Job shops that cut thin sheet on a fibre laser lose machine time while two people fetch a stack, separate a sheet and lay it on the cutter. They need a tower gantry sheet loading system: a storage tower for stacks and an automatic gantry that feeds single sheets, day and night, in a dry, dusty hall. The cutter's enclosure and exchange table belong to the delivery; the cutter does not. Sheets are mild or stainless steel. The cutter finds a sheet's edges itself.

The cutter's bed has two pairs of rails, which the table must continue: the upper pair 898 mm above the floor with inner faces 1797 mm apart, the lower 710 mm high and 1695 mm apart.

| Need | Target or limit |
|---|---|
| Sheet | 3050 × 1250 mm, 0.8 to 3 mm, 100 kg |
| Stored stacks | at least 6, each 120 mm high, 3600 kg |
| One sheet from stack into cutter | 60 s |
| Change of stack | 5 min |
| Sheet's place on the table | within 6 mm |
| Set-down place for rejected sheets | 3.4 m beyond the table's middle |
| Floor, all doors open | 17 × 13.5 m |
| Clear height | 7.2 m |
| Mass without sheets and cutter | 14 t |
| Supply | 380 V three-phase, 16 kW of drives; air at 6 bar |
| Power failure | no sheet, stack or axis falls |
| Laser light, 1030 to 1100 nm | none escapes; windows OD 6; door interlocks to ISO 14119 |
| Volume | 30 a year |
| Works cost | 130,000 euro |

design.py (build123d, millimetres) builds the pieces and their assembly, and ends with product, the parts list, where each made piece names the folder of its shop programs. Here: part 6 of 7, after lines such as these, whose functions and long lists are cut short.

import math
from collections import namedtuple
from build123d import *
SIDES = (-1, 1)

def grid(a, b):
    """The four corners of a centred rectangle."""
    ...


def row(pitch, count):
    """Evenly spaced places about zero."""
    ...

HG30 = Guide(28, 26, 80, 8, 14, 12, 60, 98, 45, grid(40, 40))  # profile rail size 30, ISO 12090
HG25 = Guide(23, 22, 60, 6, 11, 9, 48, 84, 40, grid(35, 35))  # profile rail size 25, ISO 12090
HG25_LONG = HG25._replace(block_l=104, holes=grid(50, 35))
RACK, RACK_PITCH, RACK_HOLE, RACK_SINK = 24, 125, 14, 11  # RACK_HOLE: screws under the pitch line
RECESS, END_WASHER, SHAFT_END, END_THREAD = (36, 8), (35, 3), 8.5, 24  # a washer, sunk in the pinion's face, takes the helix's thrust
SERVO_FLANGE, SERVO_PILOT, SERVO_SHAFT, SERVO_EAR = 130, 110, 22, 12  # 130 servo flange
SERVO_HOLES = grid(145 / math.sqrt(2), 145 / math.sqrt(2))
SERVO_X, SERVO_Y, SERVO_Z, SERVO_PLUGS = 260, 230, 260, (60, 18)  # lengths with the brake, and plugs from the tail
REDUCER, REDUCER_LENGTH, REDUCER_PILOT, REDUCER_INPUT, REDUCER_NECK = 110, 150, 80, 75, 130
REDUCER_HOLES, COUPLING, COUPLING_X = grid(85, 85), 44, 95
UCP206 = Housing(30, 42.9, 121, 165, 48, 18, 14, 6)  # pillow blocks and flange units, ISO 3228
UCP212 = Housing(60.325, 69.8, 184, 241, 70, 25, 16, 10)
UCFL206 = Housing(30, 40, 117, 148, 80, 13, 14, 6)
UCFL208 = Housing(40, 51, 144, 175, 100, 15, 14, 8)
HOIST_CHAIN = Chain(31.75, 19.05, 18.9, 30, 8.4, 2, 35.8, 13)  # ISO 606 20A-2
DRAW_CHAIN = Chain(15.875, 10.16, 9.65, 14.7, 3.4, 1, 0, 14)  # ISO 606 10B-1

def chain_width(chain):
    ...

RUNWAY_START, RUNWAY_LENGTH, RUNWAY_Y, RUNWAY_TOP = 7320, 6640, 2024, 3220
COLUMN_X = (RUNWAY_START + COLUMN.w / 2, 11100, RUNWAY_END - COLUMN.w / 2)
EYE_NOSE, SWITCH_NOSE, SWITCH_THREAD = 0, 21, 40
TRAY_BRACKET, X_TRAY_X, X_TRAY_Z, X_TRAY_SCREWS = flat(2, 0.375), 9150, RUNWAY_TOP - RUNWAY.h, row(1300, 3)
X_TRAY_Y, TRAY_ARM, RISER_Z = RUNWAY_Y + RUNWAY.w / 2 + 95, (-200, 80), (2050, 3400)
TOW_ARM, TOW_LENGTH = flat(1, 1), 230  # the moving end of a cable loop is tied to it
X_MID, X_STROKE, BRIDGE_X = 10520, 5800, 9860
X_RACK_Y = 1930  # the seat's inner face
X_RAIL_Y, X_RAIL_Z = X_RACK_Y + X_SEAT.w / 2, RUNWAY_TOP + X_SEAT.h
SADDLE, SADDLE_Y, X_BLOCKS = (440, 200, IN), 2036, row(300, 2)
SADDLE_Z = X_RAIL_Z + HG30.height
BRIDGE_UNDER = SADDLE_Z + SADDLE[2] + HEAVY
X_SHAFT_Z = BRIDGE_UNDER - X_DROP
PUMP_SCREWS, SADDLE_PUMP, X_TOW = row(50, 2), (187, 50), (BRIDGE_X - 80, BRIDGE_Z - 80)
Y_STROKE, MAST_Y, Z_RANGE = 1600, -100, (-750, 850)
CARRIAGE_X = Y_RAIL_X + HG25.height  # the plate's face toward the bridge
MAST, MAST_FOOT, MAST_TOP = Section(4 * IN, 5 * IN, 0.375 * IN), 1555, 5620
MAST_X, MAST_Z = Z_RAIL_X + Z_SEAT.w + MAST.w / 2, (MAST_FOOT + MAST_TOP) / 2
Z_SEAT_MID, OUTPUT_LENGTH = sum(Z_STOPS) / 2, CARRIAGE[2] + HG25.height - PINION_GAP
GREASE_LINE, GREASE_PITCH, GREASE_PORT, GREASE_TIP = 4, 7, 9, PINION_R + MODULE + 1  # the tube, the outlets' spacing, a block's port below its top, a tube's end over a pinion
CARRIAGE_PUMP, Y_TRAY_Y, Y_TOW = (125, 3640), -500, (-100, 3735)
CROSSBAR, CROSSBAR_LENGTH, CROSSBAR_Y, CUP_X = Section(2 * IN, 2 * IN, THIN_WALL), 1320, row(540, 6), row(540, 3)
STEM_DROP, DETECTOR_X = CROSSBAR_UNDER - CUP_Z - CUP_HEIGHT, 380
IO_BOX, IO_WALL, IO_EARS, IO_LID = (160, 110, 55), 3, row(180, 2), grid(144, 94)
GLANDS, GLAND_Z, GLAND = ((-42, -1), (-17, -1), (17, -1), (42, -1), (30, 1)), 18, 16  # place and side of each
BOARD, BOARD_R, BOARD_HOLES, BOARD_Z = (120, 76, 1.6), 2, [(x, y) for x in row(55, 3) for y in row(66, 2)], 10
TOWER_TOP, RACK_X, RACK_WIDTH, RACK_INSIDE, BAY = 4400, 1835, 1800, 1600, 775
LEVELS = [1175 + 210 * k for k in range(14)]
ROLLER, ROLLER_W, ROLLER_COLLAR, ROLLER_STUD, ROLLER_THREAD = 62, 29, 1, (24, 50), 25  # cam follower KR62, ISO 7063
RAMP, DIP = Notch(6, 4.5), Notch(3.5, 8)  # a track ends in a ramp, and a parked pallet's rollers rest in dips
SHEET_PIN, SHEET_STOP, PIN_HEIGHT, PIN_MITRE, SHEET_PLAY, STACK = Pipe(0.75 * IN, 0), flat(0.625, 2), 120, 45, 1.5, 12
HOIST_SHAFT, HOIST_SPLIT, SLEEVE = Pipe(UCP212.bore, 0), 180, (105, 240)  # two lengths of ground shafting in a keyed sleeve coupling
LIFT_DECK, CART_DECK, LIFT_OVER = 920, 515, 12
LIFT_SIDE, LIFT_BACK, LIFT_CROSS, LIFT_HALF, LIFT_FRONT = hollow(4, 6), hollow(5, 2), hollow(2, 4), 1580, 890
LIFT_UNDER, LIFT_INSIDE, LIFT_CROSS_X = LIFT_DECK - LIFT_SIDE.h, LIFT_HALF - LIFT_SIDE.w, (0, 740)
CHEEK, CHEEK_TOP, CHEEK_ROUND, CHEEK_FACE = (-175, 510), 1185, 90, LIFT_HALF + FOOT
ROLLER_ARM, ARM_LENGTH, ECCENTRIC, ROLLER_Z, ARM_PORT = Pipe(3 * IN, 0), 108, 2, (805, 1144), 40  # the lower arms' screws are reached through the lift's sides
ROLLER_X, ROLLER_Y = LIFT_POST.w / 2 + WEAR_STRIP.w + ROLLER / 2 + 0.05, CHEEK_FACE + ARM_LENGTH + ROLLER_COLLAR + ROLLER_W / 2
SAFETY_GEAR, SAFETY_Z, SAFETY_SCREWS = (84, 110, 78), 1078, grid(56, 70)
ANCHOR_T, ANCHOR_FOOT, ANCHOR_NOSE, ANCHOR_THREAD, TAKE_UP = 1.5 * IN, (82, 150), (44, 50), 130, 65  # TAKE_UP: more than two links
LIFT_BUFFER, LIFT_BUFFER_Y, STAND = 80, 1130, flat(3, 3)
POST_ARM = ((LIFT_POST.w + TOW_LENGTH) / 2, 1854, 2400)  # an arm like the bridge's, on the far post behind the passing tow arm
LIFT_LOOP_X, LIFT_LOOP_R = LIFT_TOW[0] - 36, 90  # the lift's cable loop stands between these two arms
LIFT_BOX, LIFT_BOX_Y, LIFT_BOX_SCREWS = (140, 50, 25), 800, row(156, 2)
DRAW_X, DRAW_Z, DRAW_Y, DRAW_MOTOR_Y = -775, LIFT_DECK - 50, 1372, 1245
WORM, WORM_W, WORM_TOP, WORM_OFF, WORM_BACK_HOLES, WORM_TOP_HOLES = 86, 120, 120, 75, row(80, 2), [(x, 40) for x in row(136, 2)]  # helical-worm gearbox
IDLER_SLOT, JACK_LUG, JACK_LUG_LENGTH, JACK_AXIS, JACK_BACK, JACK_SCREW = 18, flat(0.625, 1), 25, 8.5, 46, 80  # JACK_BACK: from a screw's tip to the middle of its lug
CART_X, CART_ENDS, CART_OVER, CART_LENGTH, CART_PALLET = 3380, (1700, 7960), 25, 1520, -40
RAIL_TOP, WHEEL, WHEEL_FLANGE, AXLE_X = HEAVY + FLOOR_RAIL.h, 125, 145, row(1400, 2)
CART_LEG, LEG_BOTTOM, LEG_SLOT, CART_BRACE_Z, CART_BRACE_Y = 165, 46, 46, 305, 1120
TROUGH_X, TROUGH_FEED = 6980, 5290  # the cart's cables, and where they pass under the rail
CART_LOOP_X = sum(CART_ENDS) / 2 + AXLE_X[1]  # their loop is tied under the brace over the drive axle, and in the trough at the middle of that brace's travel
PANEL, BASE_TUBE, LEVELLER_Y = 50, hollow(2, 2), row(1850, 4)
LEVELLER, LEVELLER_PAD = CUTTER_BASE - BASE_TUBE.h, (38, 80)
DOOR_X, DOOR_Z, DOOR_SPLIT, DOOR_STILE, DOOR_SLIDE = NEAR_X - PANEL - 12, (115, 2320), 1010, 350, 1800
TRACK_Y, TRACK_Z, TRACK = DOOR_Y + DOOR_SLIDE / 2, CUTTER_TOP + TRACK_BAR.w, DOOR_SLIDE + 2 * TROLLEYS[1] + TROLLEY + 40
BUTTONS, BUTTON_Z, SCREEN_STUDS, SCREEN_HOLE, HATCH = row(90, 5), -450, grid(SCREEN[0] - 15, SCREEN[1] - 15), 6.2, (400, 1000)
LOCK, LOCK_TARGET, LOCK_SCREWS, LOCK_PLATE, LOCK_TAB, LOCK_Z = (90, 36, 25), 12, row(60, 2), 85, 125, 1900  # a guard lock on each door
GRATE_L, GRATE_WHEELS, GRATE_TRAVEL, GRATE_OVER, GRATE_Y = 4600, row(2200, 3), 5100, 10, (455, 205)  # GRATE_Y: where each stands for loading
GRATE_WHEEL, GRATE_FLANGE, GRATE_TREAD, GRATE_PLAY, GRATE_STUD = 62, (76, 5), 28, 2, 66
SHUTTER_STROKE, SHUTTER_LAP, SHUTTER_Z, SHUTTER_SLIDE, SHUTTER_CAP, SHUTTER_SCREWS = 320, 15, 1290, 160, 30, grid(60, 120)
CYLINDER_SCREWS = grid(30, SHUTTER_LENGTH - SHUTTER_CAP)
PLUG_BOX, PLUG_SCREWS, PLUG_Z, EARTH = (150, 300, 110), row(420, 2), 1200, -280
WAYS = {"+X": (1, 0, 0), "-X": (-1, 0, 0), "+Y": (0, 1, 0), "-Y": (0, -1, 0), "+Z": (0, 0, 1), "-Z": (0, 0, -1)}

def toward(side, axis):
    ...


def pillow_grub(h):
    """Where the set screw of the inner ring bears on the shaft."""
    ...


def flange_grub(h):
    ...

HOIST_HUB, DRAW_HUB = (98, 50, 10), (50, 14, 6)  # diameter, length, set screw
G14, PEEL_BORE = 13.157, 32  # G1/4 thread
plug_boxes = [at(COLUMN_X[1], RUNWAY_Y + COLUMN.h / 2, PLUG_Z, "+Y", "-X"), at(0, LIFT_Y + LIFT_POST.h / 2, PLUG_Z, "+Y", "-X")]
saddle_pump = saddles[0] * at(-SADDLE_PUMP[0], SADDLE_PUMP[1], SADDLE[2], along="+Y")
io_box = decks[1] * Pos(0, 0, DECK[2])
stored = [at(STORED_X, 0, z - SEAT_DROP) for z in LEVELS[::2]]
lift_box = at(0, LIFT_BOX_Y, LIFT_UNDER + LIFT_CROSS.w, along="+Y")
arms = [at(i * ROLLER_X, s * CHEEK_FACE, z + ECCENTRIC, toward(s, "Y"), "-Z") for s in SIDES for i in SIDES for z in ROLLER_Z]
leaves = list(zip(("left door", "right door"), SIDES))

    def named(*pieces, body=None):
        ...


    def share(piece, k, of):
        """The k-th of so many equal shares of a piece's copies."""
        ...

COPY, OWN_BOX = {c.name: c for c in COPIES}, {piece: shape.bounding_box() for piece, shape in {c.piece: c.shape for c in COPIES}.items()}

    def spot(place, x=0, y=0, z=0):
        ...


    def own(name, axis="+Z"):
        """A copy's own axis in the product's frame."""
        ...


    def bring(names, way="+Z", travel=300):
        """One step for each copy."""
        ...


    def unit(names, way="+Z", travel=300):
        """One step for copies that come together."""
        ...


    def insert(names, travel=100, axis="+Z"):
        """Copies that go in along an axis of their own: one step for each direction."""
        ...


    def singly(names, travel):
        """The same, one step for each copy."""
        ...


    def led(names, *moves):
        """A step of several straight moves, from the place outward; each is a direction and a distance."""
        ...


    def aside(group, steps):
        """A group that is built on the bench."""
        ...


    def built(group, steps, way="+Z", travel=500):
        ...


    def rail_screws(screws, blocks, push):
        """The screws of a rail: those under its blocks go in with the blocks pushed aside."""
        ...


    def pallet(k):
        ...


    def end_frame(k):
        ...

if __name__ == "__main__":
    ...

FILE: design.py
    def servo_drive(axis):
        rotor = f"{axis.lower()} rotor"
        motor = built(f"{axis.lower()} servo", unit([f"{axis} servo-1", f"{axis} rotor-1"]) + insert(named("Servo key", body=rotor), 12, "+Y"), {"X": "+X", "Y": "+Z", "Z": "+Y"}[axis], 80)
        return motor + insert(share("Servo screw", "XYZ".index(axis), 3), 30) + insert(named("Set screw", body=rotor), 60)

    def stop_set(body, way):
        names = lambda piece: named(piece, body=body)
        return bring(names("Stop block"), way, 100) + insert(names("Stop screw"), 100) + insert(names("Buffer"), 30) + insert(names("Overtravel switch"), 70, "-Z") + insert(names("Switch nut"), 30)

    def pinion_set(body):
        return insert(named("Pinion", body=body), 50, "-Z") + insert(named("End washer", body=body), 30) + insert(named("End screw", body=body), 40) + insert(named("Set screw", body=body), 120)

    def with_nut(screw, lock, end, *moves):
        """A screw that goes in with its lock nut on it."""
        return aside(screw.lower(), bring([screw]) + [{"put": [lock], "from": own(screw, "-Z"), "travel": end}]) + led(["@" + screw.lower()], *moves)

    def jack_set(k, *moves):
        return with_nut(f"Jack screw-{k}", f"Jack nut-{k}", JACK_SCREW, *moves)

    def switch_set(body):
        names = lambda piece: named(piece, body=body)
        return bring(names("Switch arm"), "+X", 200) + insert(names("Switch arm screw"), 60) + insert(names("Lift switch"), 70, "-Z") + insert(names("Lift switch nut"), 70)

    def cart_axle(body, k):
        bearings = [step for pair, way in zip(zip(share("Axle bearing", k, 2), named("Axle insert", body=body)), ("-Y", "+Y") * 2) for step in unit(list(pair), way, 400)]
        wheel_set = insert(named("Wheel key", body=body), 20, "+Y") + insert(named("Wheel", body=body), 350) + insert(named("Hub screw", body=body), 30)
        shaft = bring(named("Axle", body=body)) + insert(named("Axle stub", "Axle drive stub", body=body), 60, "-Z")
        return built(body, shaft + bearings[:2] + wheel_set + bearings[2:], "-Z", 250) + singly(share("Axle bearing bolt", k, 2), 60) + insert(named("Axle ring screw", body=body), 30)

    def crossbeam(name, plates, way):
        return built(name.lower(), bring([name]) + insert(plates, 50, "-Z"), way, 300)

    def side_wall(k, panels, more):
        steps = bring(share("Base side", k, 2)) + bring(named(*panels) + share("Wall plate", k, 2), "+Z", 2300) + more + bring(share("Leveller pad", k, 2), "-Z", 50)
        own = slice(k * len(LEVELLER_Y), (k + 1) * len(LEVELLER_Y))
        return built(f"side wall {k + 1}", steps + insert(named("Leveller nut")[own], 30) + insert(named("Leveller")[own], 70, "-Z"), toward(SIDES[k], "X"), 300)

    def gable(k, panels, more):
        """An end wall, with its own base tube and roof bar."""
        steps = bring(share("Base end", k, 2)) + bring(named(*panels) + share("Roof bar", 5 * k, 6), "+Z", 2300) + insert(share("Cleat", k, 8) + share("Cleat", 2 + 5 * k, 8), 30, "-Z")
        return built(f"end wall {k + 1}", steps + more, ("-Y", "+X")[k], 300)

    def grate_set(body):
        names = lambda *pieces: named(*pieces, body=body)
        frame = bring(names("Grate side")[:1] + names("Grate end", "Lower grate end") + names("Grate side")[1:] + names("Slat holder", "Tow angle"), "+Z", 100) + bring(names("Tow cheek"), "-Z", 20) + insert(names("Grate cap"), 30) + insert(names("Grate sleeve"), 60)
        return aside(body, frame + insert(names("Grate wheel"), 80) + insert(names("Stud nut"), 30) + unit(names("Slat", "Lower slat"), "+Z", 100))

    enclosure = (side_wall(0, ("Jamb panel", "Door head", "Skirt", "Side panel", "Console panel", "Corner panel"),
                           bring(named("Track bar"), "+Z", 50) + bring(named("Console", "Seal strip"), "-X") + bring(named("Lock plate")[2:], "+X", 150) + insert(named("Rivet nut", body="frame"), 30))
                 + gable(1, ("Mouth panel", "Lintel"), bring(named("Mouth plate"), "-Y", 100)) + side_wall(1, ["Rear panel"], [])
                 + gable(0, ("Pillar", "Header"), bring(named("Pillar rib", "Corner trim", "Head strip") + named("Jamb strip", body="frame"), "-Y", 200) + bring(named("Magnet plate") + named("Lock plate")[:2], "-Z", 150) + insert(named("Door magnet"), 30))
                 + [step for k in range(1, 5) for step in crossbeam(f"Roof bar-{k + 1}", share("Cleat", k + 2, 8), "+Z")] + insert(named("Cleat screw"), 30)
                 + bring(named("Roof panel"), "+Z", 100) + insert(named("Roof panel screw"), 30) + bring(named("Door seal"), "-X") + insert(named("Guard lock"), 50) + insert(named("Lock screw", body="frame"), 30))
    exchange = (bring(named("Table rail")[:1]) + bring(share("Table leg", 0, 2), "-Z") + bring(named("Table cross", "Table track") + share("Table leg", 1, 2), "+X") + bring(named("Table rail")[1:]) + bring(named("Table foot"), "-Z", 50)
                + bring(named("Lower chain guide", "Upper chain guide", "Table idler pad", "Drive plate", "Jack lug", body="frame"), "-X", 100) + bring(named("Grate stop"), "-X", 100)
                + bring(named("Table side")[:2] + named("Table bracket"), "-X") + bring(named("Table side")[2:], "+X") + bring(named("Table end"), "+Y") + insert(named("Leveller nut")[8:], 30) + insert(named("Leveller")[8:], 50, "-Z")
                + insert(named("End buffer", body="frame"), 30) + insert(named("Grate switch"), 60, "-Z") + insert(named("End switch nut", body="frame"), 30)
                + bring(named("Table sprocket"), "+Z", 150) + built("table drive", unit(["Table gearmotor-1", "Table output-1"]) + insert(named("Sprocket key", body="table shaft"), 12, "+Y"), "-X", 100) + insert(named("Table motor screw"), 150) + insert(named("Set screw", body="table shaft"), 20) + jack_set(3, ("-Y", 70)))
    carriage = (bring(named("Carriage plate")) + unit(["Y reducer-1", "Y input-1", "Y output-1"], "+X", 100) + unit(["Z reducer-1", "Z input-1", "Z output-1"], "-X", 100)
                + insert(named("Reducer screw"), 40) + insert(named("Pinion key")[2:], 12, "+Y") + pinion_set("y pinion") + pinion_set("z pinion")
                + bring(named("Tow arm", body="carriage"), "-X", 100) + insert(named("Arm screw", body="carriage"), 50) + servo_drive("Y") + servo_drive("Z")
                + aside("mast", bring(named("Mast")) + bring(named("Mast flange"), "-Z", 50) + bring(named("Mast seat"), "-X", 50) + insert(named("Mast plug"), 30) + unit(named("Z rail")[:1] + named("Z block")[:2], "-X", 80) + unit(named("Z rail")[1:] + named("Z block")[2:], "-X", 80)
                        + rail_screws(named("Rail screw", body="mast"), named("Z block"), [0, 0, 140]) + bring(named("Z rack"), "-X", 80) + insert(named("Rack screw", body="mast"), 40) + stop_set("mast", "-X"))
                + unit(["@mast"], "+Y", 400) + insert(named("Z block screw"), 40) + bring(named("Carriage pump"), "+X", 100) + insert(named("Pump screw", body="carriage"), 30))
    gripper = (bring(named("Hub plate")) + bring(named("Spine"), "-Z", 150) + insert(named("Hub bolt"), 160) + bring(named("Crossbar", "Peel crossbar"), "-Z", 100) + insert(named("Crossbar bolt"), 190) + insert(named("Frame nut"), 80) + insert(named("Spine plug", "Crossbar insert"), 50) + insert(named("Bumper"), 30)
               + insert(named("Spring stem"), 130, "-Z") + unit(["Peel cylinder-1", "Peel rod-1"], "+Z", 200) + bring(named("Sheet detector"), "+Z", 200) + insert(named("Stem nut"), 150) + insert(named("Cup"), 30, "-Z")
               + insert(named("Rivet nut", body="mast"), 30) + bring(named("Vacuum deck", "Box deck"), "+Z", 50) + insert(named("Deck screw"), 30) + bring(named("Ejector", "Vacuum tank", "Box"), "+Z", 50) + insert(named("Unit screw", body="mast"), 30)
               + bring(named("Valve board"), "+Z", 80) + insert(named("Board screw"), 70) + bring(named("Box lid"), "+Z", 30) + insert(named("Lid screw"), 30) + insert(named("Flange dowel"), 50))
    platform = (bring(named("Near lift side", "Lift cross", "Far lift side"), "+Z", 200) + bring(named("Nut plate", "Lift back", "Side cap"), "-X", 200) + bring(named("Idler bracket", "Jack lug", "Near dog bed", "Dog bed", "Dog stop", "Lift track", body="lift"), "+Z", 150)
                + bring(named("Dock pin"), "-Z", 50) + bring(named("Lift cheek", "Slack tab", "Back guard", "Side guide"), "+Z", 500) + insert(named("Pad arm"), 50) + bring(named("Chain anchor")[:2], "-Y", 100) + bring(named("Chain anchor")[2:], "+Y", 100)
                + insert(named("Lift plug", "Back plug", "Guide pad", "Lift box"), 30) + insert(named("Pad screw", "Unit screw", body="lift"), 30)
                + built("extractor drive", bring(named("Extractor shaft")) + insert(named("Extractor stub"), 60, "-Z") + bring(named("Drive key", body="extractor shaft"), "+Z", 20)
                        + unit(["Extractor gearmotor-1", "Extractor output-1"], "+Y", 350) + bring(named("Sprocket key", body="extractor shaft"), "+Z", 20) + insert(named("Extractor sprocket"), 130) + insert(named("Set screw", body="extractor shaft"), 20)
                        + insert(["Extractor bearing-1", "Extractor insert-1"], 60, "-Z") + insert(["Extractor bearing-2", "Extractor insert-2"], 60, "-Z"), "-Z", 400)
                + insert(named("Bearing bolt", body="lift"), 40) + insert(named("Ring screw", body="extractor shaft"), 30) + insert(named("Extractor screw"), 100)
                + insert(["Extractor idler sleeve-1", "Extractor idler-1"], 100) + insert(["Extractor idler sleeve-2", "Extractor idler-2"], 100) + insert(named("Extractor idler bolt"), 120)
                + insert(named("Idler washer"), 30) + insert(named("Stud nut", body="lift"), 30) + jack_set(1, ("-X", 60), ("+Y", 200)) + jack_set(2, ("-X", 60), ("-Y", 200))
                + [{"put": [name], "in_place": "threaded"} for name in named("Extractor chain")]
                + insert(named("End buffer", body="lift"), 30) + insert(named("Dog switch"), 70, "-Z") + insert(named("End switch nut", body="lift"), 30)
                + [step for k in range(2) for step in unit(share("Dog rail", k, 2) + share("Dog block", k, 2), "+Z", 100)] + rail_screws(named("Dog screw", body="lift"), named("Dog block"), [150, 0, 0])
                + stop_set("lift", "+Z")
                + [step for k in range(2) for step in built(f"dog {k + 1}", bring(share("Dog slide", k, 2) + share("Dog", k, 2)) + bring(share("Dog cheek", k, 2) + share("Dog lug", k, 2), "-Z", 30) + insert(share("Dog pin", k, 2), 80), "+Z", 150)]
                + insert(named("Dog screw", body="pallet"), 80) + insert(named("Chain pin", body="pallet"), 28))
    portal = (bring(named("Near lift post")) + bring(named("Floor beam", "Head beam", "Far lift post", "Guide blade") + named("Wear strip")[:2], "-X") + bring(named("Wear strip")[2:] + named("Bridge arm", body="frame"), "+X", 50)
              + bring(named("Idler pad"), "-Z", 320) + bring(named("Post foot"), "-Z", 50) + bring(named("Hoist base", "Post cap", "Bearing stool", "Buffer stand"), "+Z", 100) + bring(named("Buffer pad"), "-Z", 100)
              + insert(named("Lift buffer"), 40) + switch_set("frame") + built("platform", platform, "+X", 1200) + [step for name, arm in zip(named("Roller arm"), arms) for step in bring([name], toward(arm.position.X, "X"), 100)]
              + singly(named("Arm bolt"), 250) + insert(named("Cam follower"), 70)
              + [step for name, s in zip(named("Safety gear"), SIDES) for step in led([name], ("+Z", 175), (toward(-s, "Y"), 200))] + insert(named("Safety screw"), 60))
    hoist = (bring(named("Hoist shaft")) + unit(["Hoist bearing-1", "Hoist insert-1"], "-Y", 600) + unit(["Hoist bearing-2", "Hoist insert-2"], "+Y", 300) + bring(named("Hoist key")[:2], "+Z", 20) + bring(named("Hoist coupling"), "+Y", 150)
             + built("far hoist shaft", bring(named("Far hoist shaft")) + unit(["Hoist bearing-3", "Hoist insert-3"], "+Y", 500) + bring(named("Hoist key")[2:], "+Z", 20), "+Y", 150)
             + insert(named("Hoist sprocket"), 400, "-Z") + insert(named("Hub screw", body="hoist"), 30)
             + unit(["Hoist bearing-4", "Hoist insert-4"], "+Y", 150) + insert(named("Hoist ring screw"), 30) + bring(named("Hoist drive key"), "+Z", 20) + unit(["Hoist gearmotor-1", "Hoist output-1"], "-Y", 1000))
    beam_nuts, by_mouth = named("Beam nut"), (("-X", 150), ("+Y", 700), ("+Z", 400))
    order = [
        {"put": named("Cutter")}, *grate_set("lower grate"), *unit(["@lower grate"], "+Y", GRATE_TRAVEL),
        *[step for k in range(6) for step in built(f"column {k + 1}", bring(share("Column foot", k, 6)) + insert(share("Column jack", k, 6), 50) + bring([(named("Column")[:4] + named("Wired column") + named("Column")[4:])[k]] + share("Column head", k, 6)), "+Z", 2500)],
        *insert(named("Column anchor")[:24], 80),
        *enclosure, *insert(named("Button plate"), 30),
        *insert(named("Screen", "Push button") + named("Stop button")[2:], 80), *insert(named("Screen nut", "Button nut"), 250),
        *built("hatch cover", bring(named("Hatch cover")) + insert(named("Gland"), 30) + insert(named("Gland nut"), 30), "+X", 150), *insert(named("Cover screw"), 100),
        *unit(named("Door track", "Trolley"), "+Z", 100), *rail_screws(named("Track screw"), named("Trolley"), [0, 300, 0]),
        *built("door", bring(named("Door lower")) + bring(named("Door upper", "Door stile", "Handrail"), "-X", 100) + bring(named("Door cap"), "+Z", 50) + bring(named("Door keel"), "-Z", 50) + bring(named("Lock tab", "Pane") + named("Pane trim")[1:], "+X", 100)
               + bring(named("Pane trim")[:1], "-X", 50) + insert(named("Pane screw", "Handrail plug"), 30) + insert(named("Pane nut"), 30), "-X", 300),
        *insert(named("Trolley screw"), 30), *bring(named("Door guide"), "-Z", 40), *bring(named("Lock target", body="door"), "+X", 60), *insert(named("Lock screw", body="door"), 30),

        *[step for leaf, s in leaves for step in built(leaf, bring(named("End door", body=leaf)) + bring(named("Pull", body=leaf), "-Y", 100) + bring(named("Jamb strip", "Lock target", body=leaf), "+Y", 50) + insert(named("Target screw", body=leaf), 30)
                                                    + [move for pair in zip(share("Hinge pin", s > 0, 2), named("Hinge socket", body=leaf)) for move in unit(list(pair), "-Y", 100)], "-Y", 300)],
        *built("exchange table", exchange, "+Y", 600), *led(["Table idler sleeve-1", "Table idler-1"], *by_mouth), *led(named("Table idler bolt"), *by_mouth), {"put": named("Table chain"), "in_place": "threaded"},
        *grate_set("upper grate"), *unit(["@upper grate"]), *led(named("Chain pin")[4:6], ("-X", 400), ("-Z", 850)), *led(named("Chain pin")[6:], ("-X", 28), ("+Y", 50), *by_mouth),
        *unit(["Shutter cylinder-1", "Shutter slide-1"], "-Y", 100), *insert(named("Shutter screw", body="frame"), 30), *led(named("Shutter"), ("-Y", 100), ("+Z", 400)), *insert(named("Shutter screw", body="shutter"), 30),
        *[step for k in range(2) for step in built(f"runway {k + 1}", bring(share("Runway half", k, 2), "+X") + insert(share("Runway cap", k, 2), 50) + bring(share("Runway pad", k, 2), "-Z", 50)
                                                  + insert(named("Tie pad")[k::2], 50) + bring(share("Left seat", k, 2) + share("Middle seat", k, 2) + share("Right seat", k, 2), "+Z", 100) + bring(named("Tray bracket") * k, "-Z", 50))],
        *insert(named("Head bolt"), 40),
        *[step for k in range(2) for step in crossbeam(f"Tie-{k + 1}", share("Tie plate", k, 2), "+Z")], *insert(named("Tie bolt"), 40),
        *insert(named("X rack"), 50), *insert(named("Rack screw", body="frame"), 40),
        *[step for k in range(2) for step in unit(share("X rail", k, 2) + share("X block", k, 2), "+Z", 100)], *rail_screws(named("X rail screw"), named("X block"), [150, 0, 0]),
        *bring(named("Saddle"), "+Z", 100), *insert(named("Saddle screw"), 40),
        *built("bridge", bring(named("Bridge")) + insert(named("Bridge cap"), 50) + bring(named("Bridge foot", "Bearing pad"), "-Z", 50) + bring(named("Bridge seat", "Upper bridge seat"), "+X", 50) + bring(named("Bridge arm", body="bridge"), "+Y", 50)
               + built("x drive", bring(named("Bridge shaft")) + insert(named("Bridge stub"), 60, "-Z") + bring(named("Drive key", body="x shaft"), "+Z", 20)
                       + unit(["X reducer-1", "X input-1", "X output-1"], "-Y", 300) + unit(["X bearing-1", "X insert-1"], "+Y", 150) + bring(named("Pinion key", body="x shaft"), "+Z", 20) + pinion_set("x shaft"), "-Z", 200)
               + insert(named("X bearing washer"), 20) + insert(named("X reducer screw", "Bearing bolt", body="bridge") + named("Ring screw", body="x shaft"), 40) + servo_drive("X")
               + unit(named("Y rail")[:1] + named("Y block")[:2], "+X", 80) + unit(named("Y rail")[1:] + named("Y block")[2:], "+X", 80) + rail_screws(named("Rail screw", body="bridge"), named("Y block"), [0, 110, 0])
               + bring(named("Y rack"), "+X", 80) + insert(named("Rack screw", body="bridge"), 40) + stop_set("bridge", "+X")
               + bring(named("Short tray", body="bridge"), "+Z", 50) + insert(named("Tray screw", body="bridge"), 80)),
        *insert(named("Bridge bolt"), 50), *bring(named("Saddle pump"), "+Z", 100), *insert(named("Pump screw", body="bridge"), 22),
        *aside("carriage", carriage), {"put": ["@carriage"], "path": [[0, 0, 8], [400, 0, 0]]}, *insert(named("Y block screw"), 40),
        *built("vacuum frame", gripper, "-Z", 150), *insert(named("Flange screw"), 50),
        *[step for k in range(2) for step in built(f"floor rail {k + 1}", bring(share("Tower rail", k, 2) + share("Gantry rail", k, 2)) + bring(share("Sole plate", k, 2), "-Z", 50), "+Z", 200)],
        *insert(named("Rail anchor"), 60), *stop_set("frame", "+Z"),
        *built("cart", bring(named("Cart beam")[:1] + named("Cart runner") + named("Cart beam")[1:] + named("Cart track"))
               + bring(named("Leg head", "Cart leg", "Leg web", "Cart brace", "Cart strut", "Dock eye", "Motor pad"), "-Z", 450)
               + bring(named("Pallet stop", body="cart"), "+Z", 50) + insert(named("Beam plug"), 30) + cart_axle("idle axle", 0) + cart_axle("drive axle", 1) + bring(named("Drive key", body="drive axle"), "+Z", 20)
               + unit(["Cart gearmotor-1", "Cart output-1"], "+Y", 200) + bring(named("Motor rubber")[:2], "+Y", 150) + insert(named("Motor rubber")[2:], 30) + insert(named("Rubber washer"), 30) + insert(named("Gearmotor screw"), 100)),
        *bring(named("Bright stack", body="cart")),
        *end_frame(0), *end_frame(1), *insert(named("Leg anchor"), 60),
        *insert(beam_nuts[:24], 30), *crossbeam("Front beam-1", share("Beam plate", 0, 3), "+Z"), *crossbeam("Rear beam-1", share("Beam plate", 1, 3), "+Z"), *crossbeam("Bottom beam-1", share("Beam plate", 2, 3), "+X"),
        *singly(named("Beam bolt"), 130), *insert(beam_nuts[24:28], 30), *bring(named("Brace"), "+X", 200), *insert(named("Brace bolt"), 40), *bring(named("Roof sheet"), "+Z", 50), *insert(named("Roof screw"), 30),
        *[step for k in range(len(stored)) for step in pallet(k) + [{"put": [f"@pallet {k + 1}"], "path": [[0, 0, DIP.depth], [-1700, 0, 0]]}, {"put": [f"Stack-{k + 1}"], "path": [[0, 0, PIN_HEIGHT + 10], [-1700, 0, 0]]}]],
        *insert(["Range sensor-2"], 50), *insert(named("Unit screw", body="frame")[2:], 60),
        *built("lift portal", portal, "-X", 500), *insert(named("Column anchor")[24:], 80), *insert(beam_nuts[28:], 30),
        *[step for k in range(3) for step in crossbeam(f"Tower tie-{k + 1}", share("Tower tie plate", k, 3), "-Z")], *singly(named("Tower tie bolt"), 60),
        *insert(["Range sensor-1"], 50), *insert(named("Unit screw", body="frame")[:2], 60),
        *insert(["Hoist idler sleeve-1", "Hoist idler-1"], 120), *insert(["Hoist idler sleeve-2", "Hoist idler-2"], 120), *insert(named("Hoist idler bolt"), 140),
        *built("hoist", hoist, "+Z", 900), *insert(named("Hoist screw"), 280), *insert(named("Hoist washer"), 20), *insert(named("Hoist bolt")[2:], 60),
        *[{"put": [name], "path": [[0, 0, 53], [200 * s, 0, 0]]} for name, s in zip(named("Hoist bolt"), SIDES)],
        *[step for k, (s, e) in enumerate(grid(2, 2), 1) for step in with_nut(f"Anchor bolt-{k}", f"Anchor lock nut-{k}", ANCHOR_THREAD, (toward(e, "Z"), 300), (toward(-s, "Y"), 300))],
        *[step for name, (s, e) in zip(named("Anchor nut"), grid(2, 2)) for step in led([name], (toward(-e, "Z"), 48), ("+X", 200), (toward(s, "Y"), 400))],
        *[{"put": [name], "in_place": "threaded"} for name in named("Hoist chain")],
        *pallet(len(stored)), *bring([f"@pallet {len(stored) + 1}"] + named("Bright stack", body="pallet"), "+Z", 400), *switch_set("lift"), *bring(named("Tow arm", body="lift"), "+Y", 100), *insert(named("Arm screw", body="lift"), 50),
        *bring(named("Runway tray"), "+Z", 400), *insert(named("Trough anchor"), 80), *insert(named("Short tray", body="frame"), 100), *insert(named("Tray screw", body="frame"), 80),
        *insert(named("Plug box"), 100), *insert(named("Plug box screw", "Earth lug"), 30), *insert(named("Earth screw"), 30), *insert(named("Stop button")[:2], 50),
    ]

    def made(material, finish, *pieces):
        return {piece: {"folder": piece.lower().replace(" ", "_"), "material": material, "finish": finish} for piece in pieces}

    def bought(name, finish, grams, *pieces, material="steel C45", **more):
        return {piece: {"bought": name, "finish": finish, "material": material, "grams": grams, **more} for piece in pieces}

    def standard(name, *pieces):
        return {piece: {"bought": name} for piece in pieces}

    def thread(d, start, end, male=False, pitch=None):
        return {"male": male, "d": d, "pitch": pitch or {3: 0.5, 4: 0.7, 5: 0.8, 6: 1, 8: 1.25, 10: 1.5, 12: 1.75, 16: 2, 20: 2.5}[d], "from": list(start), "to": list(end)}

    def block_threads(g):
        return [thread(g.screw, (x, y, g.height), (x, y, g.height - 1.6 * g.screw)) for x, y in g.holes]

    def hub_thread(c, bore, hub):
        z = (chain_width(c) + hub[1]) / 2
        return [thread(hub[2], (hub[0] / 2, 0, z), (bore / 2, 0, z))]

    def ring_thread(h, grub):
        return [thread(h.grub, spot(grub, z=0.22 * h.bore), spot(grub))]

    STEEL, SHEET_STEEL, ALLOY, S355 = "mild steel S235", "steel DC01", "aluminium 6061-T6", "structural steel S355"
    WHITE, GREY, DARK, BLACK, LIGHT = "#ececec paint", "#69696b paint", "#4c4b54 paint", "#2c2c2e paint", "#a9a9b3 paint"
    servo_threads = [thread(8, (REDUCER_NECK, y, z - REDUCER_INPUT), (REDUCER_NECK - 16, y, z - REDUCER_INPUT)) for y, z in SERVO_HOLES]
    flange_threads = servo_threads + [thread(8, (x, y, 0), (x, y, -16)) for x, y in REDUCER_HOLES]
    worm_threads = [thread(10, (x, y, WORM_TOP), (x, y, WORM_TOP - 20)) for x, y in WORM_TOP_HOLES] + [thread(10, (-WORM, y, 0), (20 - WORM, y, 0)) for y in WORM_BACK_HOLES]
    coupling_threads = [thread(6, (COUPLING_X, 0, -REDUCER_INPUT - COUPLING / 2), (COUPLING_X, 0, -REDUCER_INPUT - SERVO_SHAFT / 2))]
    end_threads = [thread(8, (0, 0, OUTPUT_LENGTH - SHAFT_END), (0, 0, OUTPUT_LENGTH - SHAFT_END - END_THREAD))]
    proximity_threads = [thread(12, (0, 0, SWITCH_NOSE), (0, 0, -SWITCH_THREAD), True, 1)]
    button_threads = [thread(22, (0, 0, 0), (0, 0, -28), True, 1.5)]
    stud_threads = [thread(ROLLER_STUD[0], (0, 0, ROLLER_THREAD - ROLLER_STUD[1]), (0, 0, -ROLLER_STUD[1]), True, 1.5)]
    UNITS = {
        "X rail": "linear guide HGH30CA, preloaded, with end wipers; jointed rail 6240", "Y rail": "linear guide HGH25CA, sealed; rail 1920", "Z rail": "linear guide HGH25CA, sealed; rail 2160",
        "Dog rail": "linear guide HGH25HA, sealed, without preload; rail 1740",
        "X servo": "AC servo motor 130, 2 kW, 3000 rpm, 6.4 Nm, multiturn absolute encoder, 24 V spring brake 12 Nm", "Y servo": "AC servo motor 130, 1.5 kW, 3000 rpm, 4.8 Nm, multiturn absolute encoder, 24 V spring brake 12 Nm",
        "Z servo": "AC servo motor 130, 2 kW, 3000 rpm, 6.4 Nm, absolute encoder, 24 V spring brake 12 Nm",
        "X reducer": "right-angle servo reducer 110, 10:1, hollow shaft 30", "Y reducer": "right-angle planetary reducer 110, 10:1", "Z reducer": "right-angle planetary reducer 110, 20:1",
        "Hoist gearmotor": "right-angle planetary geared servo motor, hollow shaft, 380 V 7 kW, 160:1, 19 rpm, 3200 Nm; its motor gives 22 Nm at 3000 rpm, with fan, 32 Nm spring brake and absolute encoder",
        "Extractor gearmotor": "helical-worm geared motor, hollow shaft 30, 380 V 1.5 kW, 40:1, 35 rpm, 270 Nm, with brake and encoder", "Cart gearmotor": "helical-worm geared motor, hollow shaft 30, 380 V 1.1 kW, 46:1, 30 rpm, 230 Nm, with brake and encoder",
        "Table gearmotor": "helical-bevel geared motor, solid shaft 30, 380 V 0.75 kW, 15:1, 93 rpm, 70 Nm, with brake and encoder",
        "Shutter cylinder": "rodless pneumatic cylinder 32 x 320 with slide guide, 6 bar, 24 V valve and two coded end sensors",
        "X bearing": "pillow block bearing UCP206, sealed", "Hoist bearing": "pillow block bearing UCP212-38, sealed",
        "Extractor bearing": "flange bearing UCFL206, sealed", "Axle bearing": "flange bearing UCFL208, sealed",
        "Hoist idler": "idler sprocket 20A-2, 13 teeth, with sealed bearings", "Extractor idler": "idler sprocket 10B-1, 14 teeth, with sealed bearing",
        "Peel cylinder": "pneumatic cylinder 32 x 40, hollow rod, 6 bar", "Door track": "sliding door track with two trolleys and end stops", "Hinge pin": "weld-on flag hinge 16 x 100", "Box": "junction box 160 x 110 x 58, IP65, with glands"}
    pieces = {
        **made(STEEL, WHITE, "Column foot", "Column", "Wired column", "Column head", "Runway half", "Runway cap", "Runway pad", "Tie pad", "Tie plate", "Tie", "Tray bracket", "Left seat", "Middle seat", "Right seat",
               "Bridge foot", "Bridge", "Bridge cap", "Bridge seat", "Upper bridge seat", "Bearing pad", "Rack post", "Sill", "Mid rail", "Top rail", "Rack leg", "Leg cap", "Leg foot", "Pallet stop", "Front beam", "Rear beam", "Bottom beam",
               "Beam plate", "Brace", "Post foot", "Idler pad", "Head beam", "Floor beam", "Hoist base", "Post cap", "Bearing stool", "Buffer stand", "Buffer pad", "Tower tie", "Tower tie plate",
               "Lift back", "Side cap", "Slack tab", "Pad arm", "Chain anchor", "Near dog bed", "Dog bed", "Dog stop", "Idler bracket", "Jack lug", "Nut plate", "Switch arm", "Bridge arm", "Lifting lug", "Guide blade", "Dock eye",
               "Cart beam", "Cart runner", "Cart leg", "Leg web", "Leg head", "Cart brace", "Cart strut", "Motor pad", "Base side", "Base end", "Roof bar", "Track bar", "Leveller pad", "Door keel", "Door guide",
               "Wall plate", "Cleat", "Corner trim", "Lock tab"),
        **made(S355, WHITE, "Runner", "Near runner", "Lift track", "Cart track", "Dock pin", "Near lift post", "Far lift post", "Near lift side", "Far lift side", "Lift cross", "Lift cheek", "Roller arm", "Axle", "Axle stub", "Axle drive stub"),
        **made(S355, "#b4b4b4 paint", "Pallet rib", "Pallet side", "Pallet end"), **made(STEEL, "#b4b4b4 paint", "Catch", "Sheet pin", "Sheet stop"), **made("wear steel 450 HB", WHITE, "Wear strip"),
        **made(STEEL, BLACK, "Back guard", "Side guide", "Sole plate", "Grate side", "Grate sleeve", "Grate end", "Lower grate end", "Grate cap", "Slat holder", "Tow angle", "Tow cheek",
               "Pull", "Magnet plate", "Lock plate", "Jamb strip", "Head strip", "Shutter"), **made(STEEL, "blackened steel", "Slat", "Lower slat"),
        **made(STEEL, DARK, "Table foot", "Table leg", "Table cross", "Table rail", "Table track", "Table bracket", "Upper chain guide", "Lower chain guide", "Table idler pad", "Drive plate", "Grate stop"),
        **made(STEEL, GREY, "Door cap", "Seal strip"), **made(STEEL, "#cfc24a paint", "Handrail"),
        **made(STEEL, "zinc steel", "Stop block", "Dog", "Dog cheek", "Dog slide", "Dog lug"),
        **made(S355, BLACK, "Tower rail", "Gantry rail"),
        **made(S355, DARK, "Bridge shaft", "Bridge stub", "Extractor shaft", "Extractor stub"),
        **made("steel C45", "blackened steel", "Pinion", "Wheel"), **made("steel C45", DARK, "Hoist shaft", "Far hoist shaft"),
        **made(ALLOY, "#dcdcdc paint", "Mast", "Mast flange", "Mast seat"), **made(ALLOY, "aluminium", "Saddle", "Carriage plate", "Hub plate", "Spine", "Crossbar", "Peel crossbar", "Vacuum deck", "Box deck", "Tow arm"),
        **made(SHEET_STEEL, WHITE, "Runway tray", "Short tray", "Door lower", "Door stile"),
        **made(SHEET_STEEL, GREY, "Lower slotted panel", "Upper slotted panel", "Jamb panel", "Door head", "Skirt", "Side panel", "Console panel", "Hatch cover", "Corner panel", "Rear panel", "Roof panel", "Mouth panel", "Mouth plate", "Lintel", "Door upper"),
        **made(SHEET_STEEL, BLACK, "Roof sheet", "Header", "End door"), **made(SHEET_STEEL, DARK, "Pillar", "Pillar rib"), **made(SHEET_STEEL, LIGHT, "Table side", "Table end"), **made(SHEET_STEEL, "#cfcfd2 paint", "Console"),
        **made("stainless steel 304", "stainless steel", "Pane trim", "Button plate"), **made("acetal (POM)", "white plastic", "Guide pad"), **made("FR4", "green", "Valve board"),
        **standard("ISO4017 M16x35", "Head bolt", "Tie bolt", "Column jack"), **standard("ISO4017 M16x50", "Hoist bolt"), **standard("ISO4017 M20x120", "Hoist idler bolt"),
        **standard("ISO4017 M12x35", "Beam bolt", "Brace bolt", "Tower tie bolt"), **standard("ISO4017 M12x70", "Extractor idler bolt"), **standard("ISO4017 M8x80", "Jack screw"),
        **standard("ISO4017 M14x35", "Bearing bolt"), **standard("ISO4017 M14x30", "Axle bearing bolt"), **standard("ISO4017 M12x50", "Table idler bolt"),
        **standard("ISO7380 M8x20", "End screw"), **standard("ISO7380 M5x20", "Pane screw"), **standard("ISO7380 M5x10", "Target screw"),
        **standard("ISO7089 M12", "Idler washer"), **standard("ISO7089 M14", "X bearing washer"), **standard("ISO7089 M16", "Hoist washer"),
        **standard("ISO4032 M12", "Stud nut"), **standard("ISO4032 M20", "Anchor nut"), **standard("ISO4032 M24x1.5", "Roller nut"),
        **standard("ISO4762 M3x8", "Board screw"), **standard("ISO4762 M4x12", "Lid screw"), **standard("ISO4762 M5x12", "Unit screw", "Roof panel screw"), **standard("ISO4762 M5x16", "Cover screw"), **standard("ISO4762 M5x20", "Deck screw", "Lock screw"),
        **standard("ISO4762 M6x12", "Tray screw", "Plug box screw", "Panel screw", "Roof screw", "Switch arm screw", "Earth screw", "Shutter screw"), **standard("ISO4762 M6x20", "Pump screw", "Track screw", "X reducer screw", "Dog screw"),
        **standard("ISO4762 M6x25", "Rail screw", "Rack screw", "Y block screw", "Z block screw"), **standard("ISO4762 M8x16", "Trolley screw", "Crossbar bolt", "Cleat screw"),
        **standard("ISO4762 M8x20", "Hub bolt", "Table motor screw"), **standard("ISO4762 M8x25", "Saddle screw", "Servo screw"), **standard("ISO4762 M8x30", "X rail screw", "Reducer screw"), **standard("ISO4762 M8x80", "Stop screw"),
        **standard("ISO4762 M10x35", "Flange screw"),
        **standard("ISO4762 M10x20", "Extractor screw"), **standard("ISO4762 M10x80", "Gearmotor screw"), **standard("ISO4762 M12x35", "Bridge bolt"), **standard("ISO4762 M12x45", "Safety screw", "Hoist screw"), **standard("ISO10642 M6x20", "Pad screw"),
        **standard("ISO4026 M6x6", "Ring screw"), **standard("ISO4026 M6x10", "Set screw"), **standard("ISO4026 M8x8", "Axle ring screw"), **standard("ISO4026 M10x16", "Hub screw"), **standard("ISO4026 M10x12", "Hoist ring screw"),
        **standard("ISO4762 M8x40", "Arm screw"), **standard("ISO4032 M8", "Frame nut", "Jack nut"), **standard("ISO4032 M5", "Screen nut", "Pane nut"), **standard("ISO4035 M20", "Stem nut", "Anchor lock nut"), **standard("ISO4035 M16", "Leveller nut"),
        **standard("ISO2338 10x36", "Flange dowel"), **standard("ISO2338 16x70", "Dog pin"),
        **bought("hardened dowel pin ISO 8734 A, 5 m6 x 26, 550 to 650 HV", "steel", 4, "Chain pin", material="bearing steel 100Cr6"),
        **bought("wedge anchor M20 with washer and nut", "zinc steel", 180, "Column anchor", "Leg anchor"), **bought("wedge anchor M16 with washer and nut", "zinc steel", 100, "Rail anchor"),
        **bought("socket head cap screw M24 x 55, grade 12.9", "blackened steel", 345, "Arm bolt", material="alloy steel 42CrMo4", threads=[thread(24, (0, 0, 0), (0, 0, -55), True, 3)]),
        **bought("rivet nut M12, flush head", "zinc steel", 19, "Beam nut", material=STEEL, threads=[thread(12, (0, 0, -9), (0, 0, -22))]),
        **{piece: bought(f"tube plug {size} inch", "light grey plastic", grams, piece, material="LDPE")[piece] for piece, size, grams in (("Mast plug", "4 x 5", 48), ("Spine plug", "4 x 2", 22),
           ("Lift plug", "4 x 6", 58), ("Beam plug", "2 x 4", 21), ("Handrail plug", "3 x 1", 10), ("Back plug", "5 x 2", 27))},
        **bought("threaded tube insert 2 x 2 inch, M12", "black plastic", 32, "Crossbar insert", material="PA6", threads=[thread(12, (0, 0, 3), (0, 0, -24))]),
        **bought("rivet nut M5, flush head", "zinc steel", 2, "Rivet nut", material=STEEL, threads=[thread(5, (0, 0, -6), (0, 0, -13))]),
        **bought("wedge anchor M6 with washer and nut", "zinc steel", 7, "Trough anchor"), **bought("shaft end washer 35 x 9 x 3", "blackened steel", 21, "End washer"),
        **bought("rubber buffer ring 34 x 11 x 20, for torque arms", "black rubber", 22, "Motor rubber", material="rubber"), **bought("large washer ISO 7093 M10", "zinc steel", 12, "Rubber washer"),
        **bought("deep pot magnet 25 x 35, 80 N, M6", "zinc steel", 125, "Door magnet", threads=[thread(6, (0, 0, 0), (0, 0, -9), True)]),
        **bought("cable gland M16 x 1.5", "black plastic", 7, "Gland", material="PA6", threads=[thread(16, (0, 0, 0), (0, 0, -9), True, 1.5)]),
        **bought("lock nut M16 x 1.5", "black plastic", 1, "Gland nut", material="PA6", threads=[thread(16, (0, 0, 0), (0, 0, 4), pitch=1.5)]),
        **bought("earth lug M6, 16 mm2", "zinc steel", 8, "Earth lug", material="copper"),
        **bought("parallel key DIN 6885 A 8x7x28", "steel", 12, "Sprocket key"), **bought("parallel key DIN 6885 A 8x7x80", "steel", 34, "Drive key"), **bought("parallel key DIN 6885 A 12x8x70", "steel", 51, "Wheel key"),
        **bought("parallel key DIN 6885 A 6x6x32", "steel", 9, "Servo key"), **bought("parallel key DIN 6885 A 8x7x32", "steel", 13, "Pinion key"),
        **bought("parallel key DIN 6885 A 18x11x110", "steel", 165, "Hoist key"), **bought("parallel key DIN 6885 A 18x11x180", "steel", 274, "Hoist drive key"),
        **bought("polyurethane buffer 25 x 25, M8", "black rubber", 25, "Buffer", "End buffer", material="rubber", threads=[thread(8, (0, 0, 0), (0, 0, -16), True)]),
        **bought("polyurethane buffer 80 x 80, M12", "black rubber", 400, "Lift buffer", "Bumper", material="rubber", threads=[thread(12, (0, 0, 0), (0, 0, -16), True)]),
        **bought("photoelectric proximity switch M12, 24 V, normally closed, range set from 20 to 300 mm", "nickel", 25, "Overtravel switch", "Grate switch", threads=[thread(12, (0, 0, EYE_NOSE), (0, 0, -SWITCH_THREAD), True, 1)]),
        **bought("inductive proximity switch M12, 24 V, normally closed, range 4 mm", "nickel", 30, "Dog switch", threads=proximity_threads),
        **bought("inductive proximity switch M12, 24 V, normally closed, range 6 mm", "nickel", 30, "Lift switch", threads=proximity_threads),
        **bought("lock nut M12 x 1", "nickel", 4, "Switch nut", "Lift switch nut", "End switch nut", threads=[thread(12, (0, 0, 0), (0, 0, 4), pitch=1)]),
        **bought("levelling foot M16, 120", "black rubber", 600, "Leveller", threads=[thread(16, (0, 0, 28), (0, 0, LEVELLER + 30), True)]),
        **bought(UNITS["X rail"], "steel", 27900, "X rail"), **bought(UNITS["X rail"], "steel", 880, "X block", threads=block_threads(HG30)),
        **bought(UNITS["Y rail"], "steel", 6160, "Y rail"), **bought(UNITS["Y rail"], "steel", 510, "Y block", threads=block_threads(HG25)),
        **bought(UNITS["Z rail"], "steel", 6930, "Z rail"), **bought(UNITS["Z rail"], "steel", 510, "Z block", threads=block_threads(HG25)),
        **bought(UNITS["Dog rail"], "steel", 5590, "Dog rail"), **bought(UNITS["Dog rail"], "steel", 690, "Dog block", threads=block_threads(HG25_LONG)),
        **bought("helical rack, module 2, 24 x 24, ground; jointed, 6000", "blackened steel", 24000, "X rack"), **bought("helical rack, module 2, 24 x 24, ground; 1750", "blackened steel", 7000, "Y rack", "Z rack"),
        **{piece: spec for axis, case, rotor, output in (("X", 8200, 2400, 1750), ("Y", 7300, 2000, 2700), ("Z", 8200, 2400, 2700))
           for piece, spec in (bought(UNITS[f"{axis} servo"], "black paint", case, f"{axis} servo") | bought(UNITS[f"{axis} servo"], "steel", rotor, f"{axis} rotor")
                               | bought(UNITS[f"{axis} reducer"], "dark grey paint", 7500, f"{axis} reducer", threads=servo_threads if axis == "X" else flange_threads)
                               | bought(UNITS[f"{axis} reducer"], "steel", 800, f"{axis} input", threads=coupling_threads) | bought(UNITS[f"{axis} reducer"], "steel", output, f"{axis} output", threads=end_threads * (axis != "X"))).items()},
        **bought(UNITS["Hoist gearmotor"], "#d8d8d8 paint", 88000, "Hoist gearmotor"), **bought(UNITS["Hoist gearmotor"], "steel", 14000, "Hoist output"),
        **bought(UNITS["Extractor gearmotor"], "dark grey paint", 26000, "Extractor gearmotor", threads=worm_threads), **bought(UNITS["Extractor gearmotor"], "steel", 4500, "Extractor output"),
        **bought(UNITS["Cart gearmotor"], "dark grey paint", 24000, "Cart gearmotor", threads=worm_threads), **bought(UNITS["Cart gearmotor"], "steel", 4500, "Cart output"),
        **bought(UNITS["Table gearmotor"], "dark grey paint", 17000, "Table gearmotor"), **bought(UNITS["Table gearmotor"], "steel", 3000, "Table output"),
        **bought(UNITS["Shutter cylinder"], "aluminium", 2600, "Shutter cylinder", material=ALLOY, threads=[thread(6, (x, y, 0), (x, y, 14)) for x, y in CYLINDER_SCREWS]),
        **bought(UNITS["Shutter cylinder"], "aluminium", 850, "Shutter slide", material=ALLOY, threads=[thread(6, (x, y, PANEL + 1), (x, y, PANEL - 11)) for x, y in SHUTTER_SCREWS]),
        **bought("coded safety switch with magnetic guard lock, ISO 14119, PL e; 24 V 6 W, locks with 500 N, latches with 40 N", "#cfc24a plastic", 400, "Guard lock", threads=[thread(5, (x, 0, 0), (x, 0, 14)) for x in LOCK_SCREWS]),
        **bought("coded target plate for the guard lock", "zinc steel", 290, "Lock target", threads=[thread(5, (x, 0, 0), (x, 0, LOCK_TARGET)) for x in LOCK_SCREWS]),
        **bought("laser safety window, 6 thick, OD 6+ at 1030 to 1100 nm, EN 12254; cut and drilled by its maker", "#4f584f plastic", 8500, "Pane", material="acrylic"),
        **bought("self-adhesive seal 20 x 16, cellular rubber, flame-retardant", "black rubber", 120, "Door seal", material="foam"),
        **{piece: spec for place, h, grub_at, case, ring in (("X", UCP206, pillow_grub, 1000, 300), ("Hoist", UCP212, pillow_grub, 3700, 1200), ("Extractor", UCFL206, flange_grub, 650, 300), ("Axle", UCFL208, flange_grub, 1100, 500))
           for piece, spec in (bought(UNITS[f"{place} bearing"], WHITE if place == "Axle" else "dark grey paint", case, f"{place} bearing", material="cast iron") | bought(UNITS[f"{place} bearing"], "steel", ring, f"{place} insert", threads=ring_thread(h, grub_at(h)))).items()},
        **bought("sprocket 20A-2, 13 teeth, finished bore, keyway under a tooth", "blackened steel", 5500, "Hoist sprocket", threads=hub_thread(HOIST_CHAIN, UCP212.bore, HOIST_HUB)),
        **bought("sprocket 10B-1, 14 teeth, finished bore, keyway under a tooth", "blackened steel", 450, "Extractor sprocket", "Table sprocket", threads=hub_thread(DRAW_CHAIN, 30, DRAW_HUB)),
        **bought("rigid sleeve coupling for 2 3/8 inch shafts, with keyway, 3000 Nm", "blackened steel", 10700, "Hoist coupling", threads=[thread(10, (SLEEVE[0] / 2, 0, z), (HOIST_SHAFT.d / 2, 0, z)) for z in row(SLEEVE[1] / 2, 2)]),
        **bought(UNITS["Hoist idler"], "blackened steel", 4500, "Hoist idler"), **bought(UNITS["Hoist idler"], "steel", 600, "Hoist idler sleeve"),
        **bought(UNITS["Extractor idler"], "blackened steel", 350, "Extractor idler", "Table idler"), **bought(UNITS["Extractor idler"], "steel", 70, "Extractor idler sleeve", "Table idler sleeve"),
        **bought("roller chain 20A-2, 174 kN", "blackened steel", 69000, "Hoist chain"), **bought("roller chain 10B-1, 22 kN", "blackened steel", 3200, "Extractor chain"),
        **bought("roller chain 10B-1, 22 kN, 700 links", "blackened steel", 5700, "Table chain"),
        **bought("chain anchor bolt M20 for roller chain 20A-2, with pin and cotters", "blackened steel", 600, "Anchor bolt", material="alloy steel 42CrMo4", threads=[thread(20, (0, 0, ANCHOR_THREAD), (0, 0, 0), True)]),
        **bought("progressive safety gear for a 16 mm guide, 35 kN; a spring applies it, a 24 V 12 W magnet holds it off", "zinc steel", 4800, "Safety gear", threads=[thread(12, (x, y, 0), (x, y, 26)) for x, y in SAFETY_SCREWS]),
        **bought("laser distance sensor, 24 V, range 8 m, repeats within 1 mm", "black plastic", 120, "Range sensor", material="ABS"), **bought("distributor box, eight M12 sockets, 24 V, IP67", "black plastic", 200, "Lift box", material="PA6"),
        **bought("cam follower KR62, sealed", "steel", 790, "Pallet roller", threads=stud_threads), **bought("cam follower NUKR62, full complement, sealed", "steel", 820, "Cam follower", threads=stud_threads),
        **bought("flanged track roller 62 on an M12 stud, sealed", "steel", 780, "Grate wheel", threads=[thread(12, (0, 0, 20 - GRATE_STUD), (0, 0, -GRATE_STUD), True)]),
        **bought("grease lubricator 24 V, 250 cm3, with six outlets", "grey plastic", 900, "Saddle pump", material="ABS"), **bought("grease lubricator 24 V, 250 cm3, with distributor", "grey plastic", 1300, "Carriage pump", material="ABS"),
        **bought("suction cup 80, nitrile, G1/4", "black rubber", 70, "Cup", material="rubber NBR", threads=[thread(G14, (0, 0, 0), (0, 0, -10), pitch=1.337)]),
        **bought("spring plunger for suction cups, M20, 25 stroke, with shut-off valve", "zinc steel", 260, "Spring stem", threads=[thread(20, (0, 0, 0), (0, 0, CROSSBAR.h + 16), True), thread(G14, (0, 0, -STEM_DROP), (0, 0, -STEM_DROP - 9), True, 1.337)]),
        **bought(UNITS["Peel cylinder"], "aluminium", 330, "Peel cylinder", threads=[thread(20, (0, 0, 0), (0, 0, -CROSSBAR.h - 13), True)]),
        **bought(UNITS["Peel cylinder"], "steel", 240, "Peel rod", threads=[thread(G14, (0, 0, -CROSSBAR.h - STEM_DROP), (0, 0, -CROSSBAR.h - STEM_DROP - 9), True, 1.337)]),
        **bought("double-sheet detector, 24 V, in a sprung M20 holder of 25 stroke", "nickel", 350, "Sheet detector", threads=[thread(20, (0, 0, 0), (0, 0, -CROSSBAR.h - 30), True)]),
        **bought("vacuum ejector with non-return valve, filter, vacuum switch and three 24 V 2 W valves", "grey plastic", 900, "Ejector", material="PA6-GF30"),
        **bought("vacuum reserve tank 1 litre", "stainless steel", 900, "Vacuum tank"),
        **bought(UNITS["Box"], "light grey plastic", 280, "Box", material="PC", threads=[thread(4, (x, y, IO_BOX[2]), (x, y, IO_BOX[2] - 14)) for x, y in IO_LID] + [thread(3, (x, y, BOARD_Z), (x, y, BOARD_Z - 8)) for x, y in BOARD_HOLES]),
        **bought(UNITS["Box"], "light grey plastic", 65, "Box lid", material="PC"),
        **bought("connector box with keyed 380 V, signal and air sockets", "light grey paint", 4500, "Plug box", threads=[thread(22, (0, 60, PLUG_BOX[2]), (0, 60, PLUG_BOX[2] - 30), pitch=1.5)]),
        **bought("emergency stop button 22, two channels", "red plastic", 70, "Stop button", material="PC", threads=button_threads), **bought("push button 22, 24 V", "#d9b95a plastic", 35, "Push button", material="PC", threads=button_threads),
        **bought("fixing nut M22 x 1.5", "black plastic", 2, "Button nut", material="PA6", threads=[thread(22, (0, 0, 0), (0, 0, 6), pitch=1.5)]),
        **bought("industrial touch panel 27 inch, 24 V", "#27496d plastic", 9000, "Screen", material="PC", threads=[thread(5, (x, y, 0), (x, y, -12), True) for x, y in SCREEN_STUDS]),
        **bought(UNITS["Door track"], "aluminium", 5200, "Door track", material=ALLOY), **bought(UNITS["Door track"], "zinc steel", 900, "Trolley", threads=[thread(8, (0, y, DOOR_Z[1] - TRACK_Z), (0, y, DOOR_Z[1] - TRACK_Z - 16)) for y in row(60, 2)]),
        **bought(UNITS["Hinge pin"], BLACK, 110, "Hinge pin", material=STEEL), **bought(UNITS["Hinge pin"], BLACK, 95, "Hinge socket", material=STEEL),
        **bought("stack of hot-rolled steel sheets", "#232325 paint", 359000, "Stack", prop=True),
        **bought("stack of stainless sheets under white protective film", "#ececec plastic", 359000, "Bright stack", prop=True), **bought("fibre laser cutter: bed, bridge and head", BLACK, 3500000, "Cutter", prop=True),
    }

    def turning(name, body, place, axis):
        return {"name": name, "type": "hinge", "on": body, "moves": name, "at": spot(place), "axis": list(WAYS[axis])}

    def sliding(name, body, moves, place, axis, span, **more):
        return {"name": name, "type": "slide", "on": body, "moves": moves, "at": spot(place), "axis": list(WAYS[axis]), "range": list(span), **more}

    def rated(joint, by, torque, peak, radius, speed, brake):
        """torque and peak in N m at the wheel, radius in mm."""
        return {"joint": joint, "by": by, "rated": round(1000 * torque / radius), "peak": round(1000 * peak / radius), "speed": speed, "brake": brake}

    def cable(d, *legs, finish="black rubber"):
        """Each leg is a body and the corners of a run on it; corners are rounded, and a loop lies between two legs."""
        through = []
        for body, *corners in legs:
            runs = list(zip(map(Vector, corners), map(Vector, corners[1:])))
            for k, (a, b) in enumerate(runs):
                way, cut = (b - a).normalized(), min(4 * d, 0.48 * (b - a).length)
                through += [[body, [round(v, 1) for v in p], [round(v, 4) for v in way]] for p in (a + way * cut * (k > 0), b - way * cut * (k < len(runs) - 1))]
        return {"d": d, "finish": finish, "through": through}

    def tail(name, out=50):
        """Where a switch's lead comes in line, and where it enters."""
        return [spot(COPY[name].place, z=-50 - out), spot(COPY[name].place, z=-48)]

    def plug(servo, length, k, out=110):
        """The way into a servo's power plug (0) or encoder plug (1)."""
        return [spot(servo, SERVO_FLANGE / 2 + 22 + gap, 0, SERVO_PLUGS[k] - length) for gap in (out, -0.5)]

    def riser(lane):
        """From the gantry's connector box up its column."""
        return [(COLUMN_X[1] + lane, X_TRAY_Y - 70, z) for z in (PLUG_Z + PLUG_BOX[1] / 2, RISER_Z[0] + 650)]

    def to_bridge(lane, *onward):
        y, top = X_TRAY_Y + lane, X_TRAY_Z + 16
        return (("frame", *riser(lane), (X_MID + 300, y, RISER_Z[0] + 650), (X_MID + 200, y, top), (X_MID - 100, y, top)),
                ("bridge", (X_TOW[0] - 100, y, X_TOW[1] + 22), (BRIDGE_X + 30, y, X_TOW[1] + 22), (BRIDGE_X + 30, y, bridge_top), (BRIDGE_X + lane, RUNWAY_Y, bridge_top), *onward))

    def to_carriage(lane, *onward):
        return (*to_bridge(lane, (BRIDGE_X + lane, MAST_Y - 50, bridge_top)), ("carriage", (BRIDGE_X + lane, MAST_Y + Y_TOW[0] - 60, tow_top), *onward))

    def to_mast(lane, x, *onward):
        y, side = MAST_Y + 215 + x / 2, MAST_Y + MAST.h / 2 + 7
        return (*to_carriage(lane, (BRIDGE_X + lane, y, tow_top), (CARRIAGE_X + 30, y, tow_top), (CARRIAGE_X + 30, y, 3990)),
                ("mast", (MAST_X + x, side, 3900), (MAST_X + x, side, MAST_FOOT + 90), *onward))

    def into_box(k):
        """Through a gland of the box on the vacuum frame, to the board's terminals."""
        x, side = GLANDS[k]
        return [spot(io_box, x, side * y, GLAND_Z) for y in (150, BOARD[1] / 2 - 2)]

    def beside_tray(lane, x, *onward):
        return to_bridge(lane, (BRIDGE_X + x, RUNWAY_Y - 300, bridge_top), *onward)

    def up_post(lane, *onward):
        return ("frame", (lane, post_side, PLUG_Z + PLUG_BOX[1] / 2), (lane, post_side, TOWER_TOP - 250), *onward)

    def to_floor(lane, d, *onward):
        """From the side of the tower's connector box down to the floor."""
        return ("frame", (PLUG_BOX[0] / 2, post_side + lane, PLUG_Z - 100), (330, post_side + lane, PLUG_Z - 100), (330, post_side + lane, d / 2 + 1), *onward)

    def to_lift(lane, *onward):
        x, y = LIFT_LOOP_X + lane, POST_ARM[1] + TOW_ARM.w / 2 + 7
        return (("frame", (PLUG_BOX[0] / 2, post_side + 60, PLUG_Z + lane), (x, y, PLUG_Z + lane), (x, y, LEVELS[6])),
                ("lift", (x, y - 2 * LIFT_LOOP_R, LIFT_DECK + 250), (x, y - 2 * LIFT_LOOP_R, LIFT_UNDER - 30 - lane / 4), (x, DRAW_MOTOR_Y - 250 + lane, LIFT_UNDER - 30 - lane / 4), *onward))

    def from_lift_box(k, side, *onward):
        """From a socket of the lift's box down beside its cross tube, and under the deck toward one side."""
        x, y, z = spot(lift_box, side * (56 - 16 * k), -LIFT_BOX[1] / 2, 12)
        lane = LIFT_CROSS.h / 2 + 30 + 8 * k
        return cable(5, ("lift", (x, y, z), (lane, y, z), (lane, y, under_lift), (lane, side * (LIFT_BUFFER_Y - 70 - 8 * k), under_lift), *onward))

    def up_cheek(k, side, z):
        """Under the cheek, and up its outer face beside the rollers."""
        x, y = ROLLER_X + ROLLER_ARM.d / 2 + 12 + 8 * k, side * (CHEEK_FACE + 22)
        return [(x, side * (LIFT_BUFFER_Y + 50), under_lift), (x, y, under_lift), (x, y, z)]

    def to_cart(lane, d, *onward):
        cross, y, brace, top = TROUGH_FEED - lane, CART_BRACE_Y - 20 + lane, CART_X + AXLE_X[1], CART_BRACE_Z - 34
        return (to_floor(50 + lane, d, (cross, post_side + 50 + lane, d / 2 + 1), (cross, y, d / 2 + 3), (CART_LOOP_X, y, d / 2 + 3)),
                ("cart", (brace, y, top), (brace - 60, y, top), *onward))

    def to_gantry_box(k, d, *run, **more):
        """On from the end of a run: down to the floor, round the column's foot, and up to the side of the gantry's connector box."""
        (x, y, _), lane, side, z = run[-1], RUNWAY_Y + 440 + 14 * k, COLUMN_X[1] + 320 + 14 * k, d / 2 + 1
        entry = spot(plug_boxes[0], -PLUG_BOX[0] / 2, -100, 14 + 14 * k)
        return cable(d, ("frame", *run, (x, y, z), (x, lane, z), (side, lane, z), (side, entry[1], z), (side, *entry[1:]), entry), **more)

    def saddle_line(side, k):
        """From the saddle's lubricator to a runway's pinion (0) or blocks (1, 2); the far runway's lines lie under the bridge."""
        step, port = GREASE_PITCH * k, SADDLE_Z - GREASE_PORT if k else X_SHAFT_Z
        start, y = spot(saddle_pump, -17, GREASE_PITCH - step, 32 + side * GREASE_PITCH), side * (X_RACK_Y - RACK / 2 - step)
        (x, _, z), lane, under = start, BRIDGE_X + 85 - step, BRIDGE_UNDER - 3
        way = [(x, y, z)] if side < 0 else [(x, -1680, z), (x - 50, -1600, under), (lane, -1520, under), (lane, 1650, under), (x, 1800, port)]
        if k:
            e, rail = SIDES[2 - k], side * X_RAIL_Y
            end = [(BRIDGE_X + 70 - step, y, port), (BRIDGE_X + 70 - step, rail, port), (BRIDGE_X + e * (X_BLOCKS[1] - HG30.block_l / 2), rail, port)]
        else:
            end = [(BRIDGE_X + GREASE_TIP, y, port)]
        return cable(GREASE_LINE, ("bridge", start, *way, (x, y, port), *end), finish=HOSE)
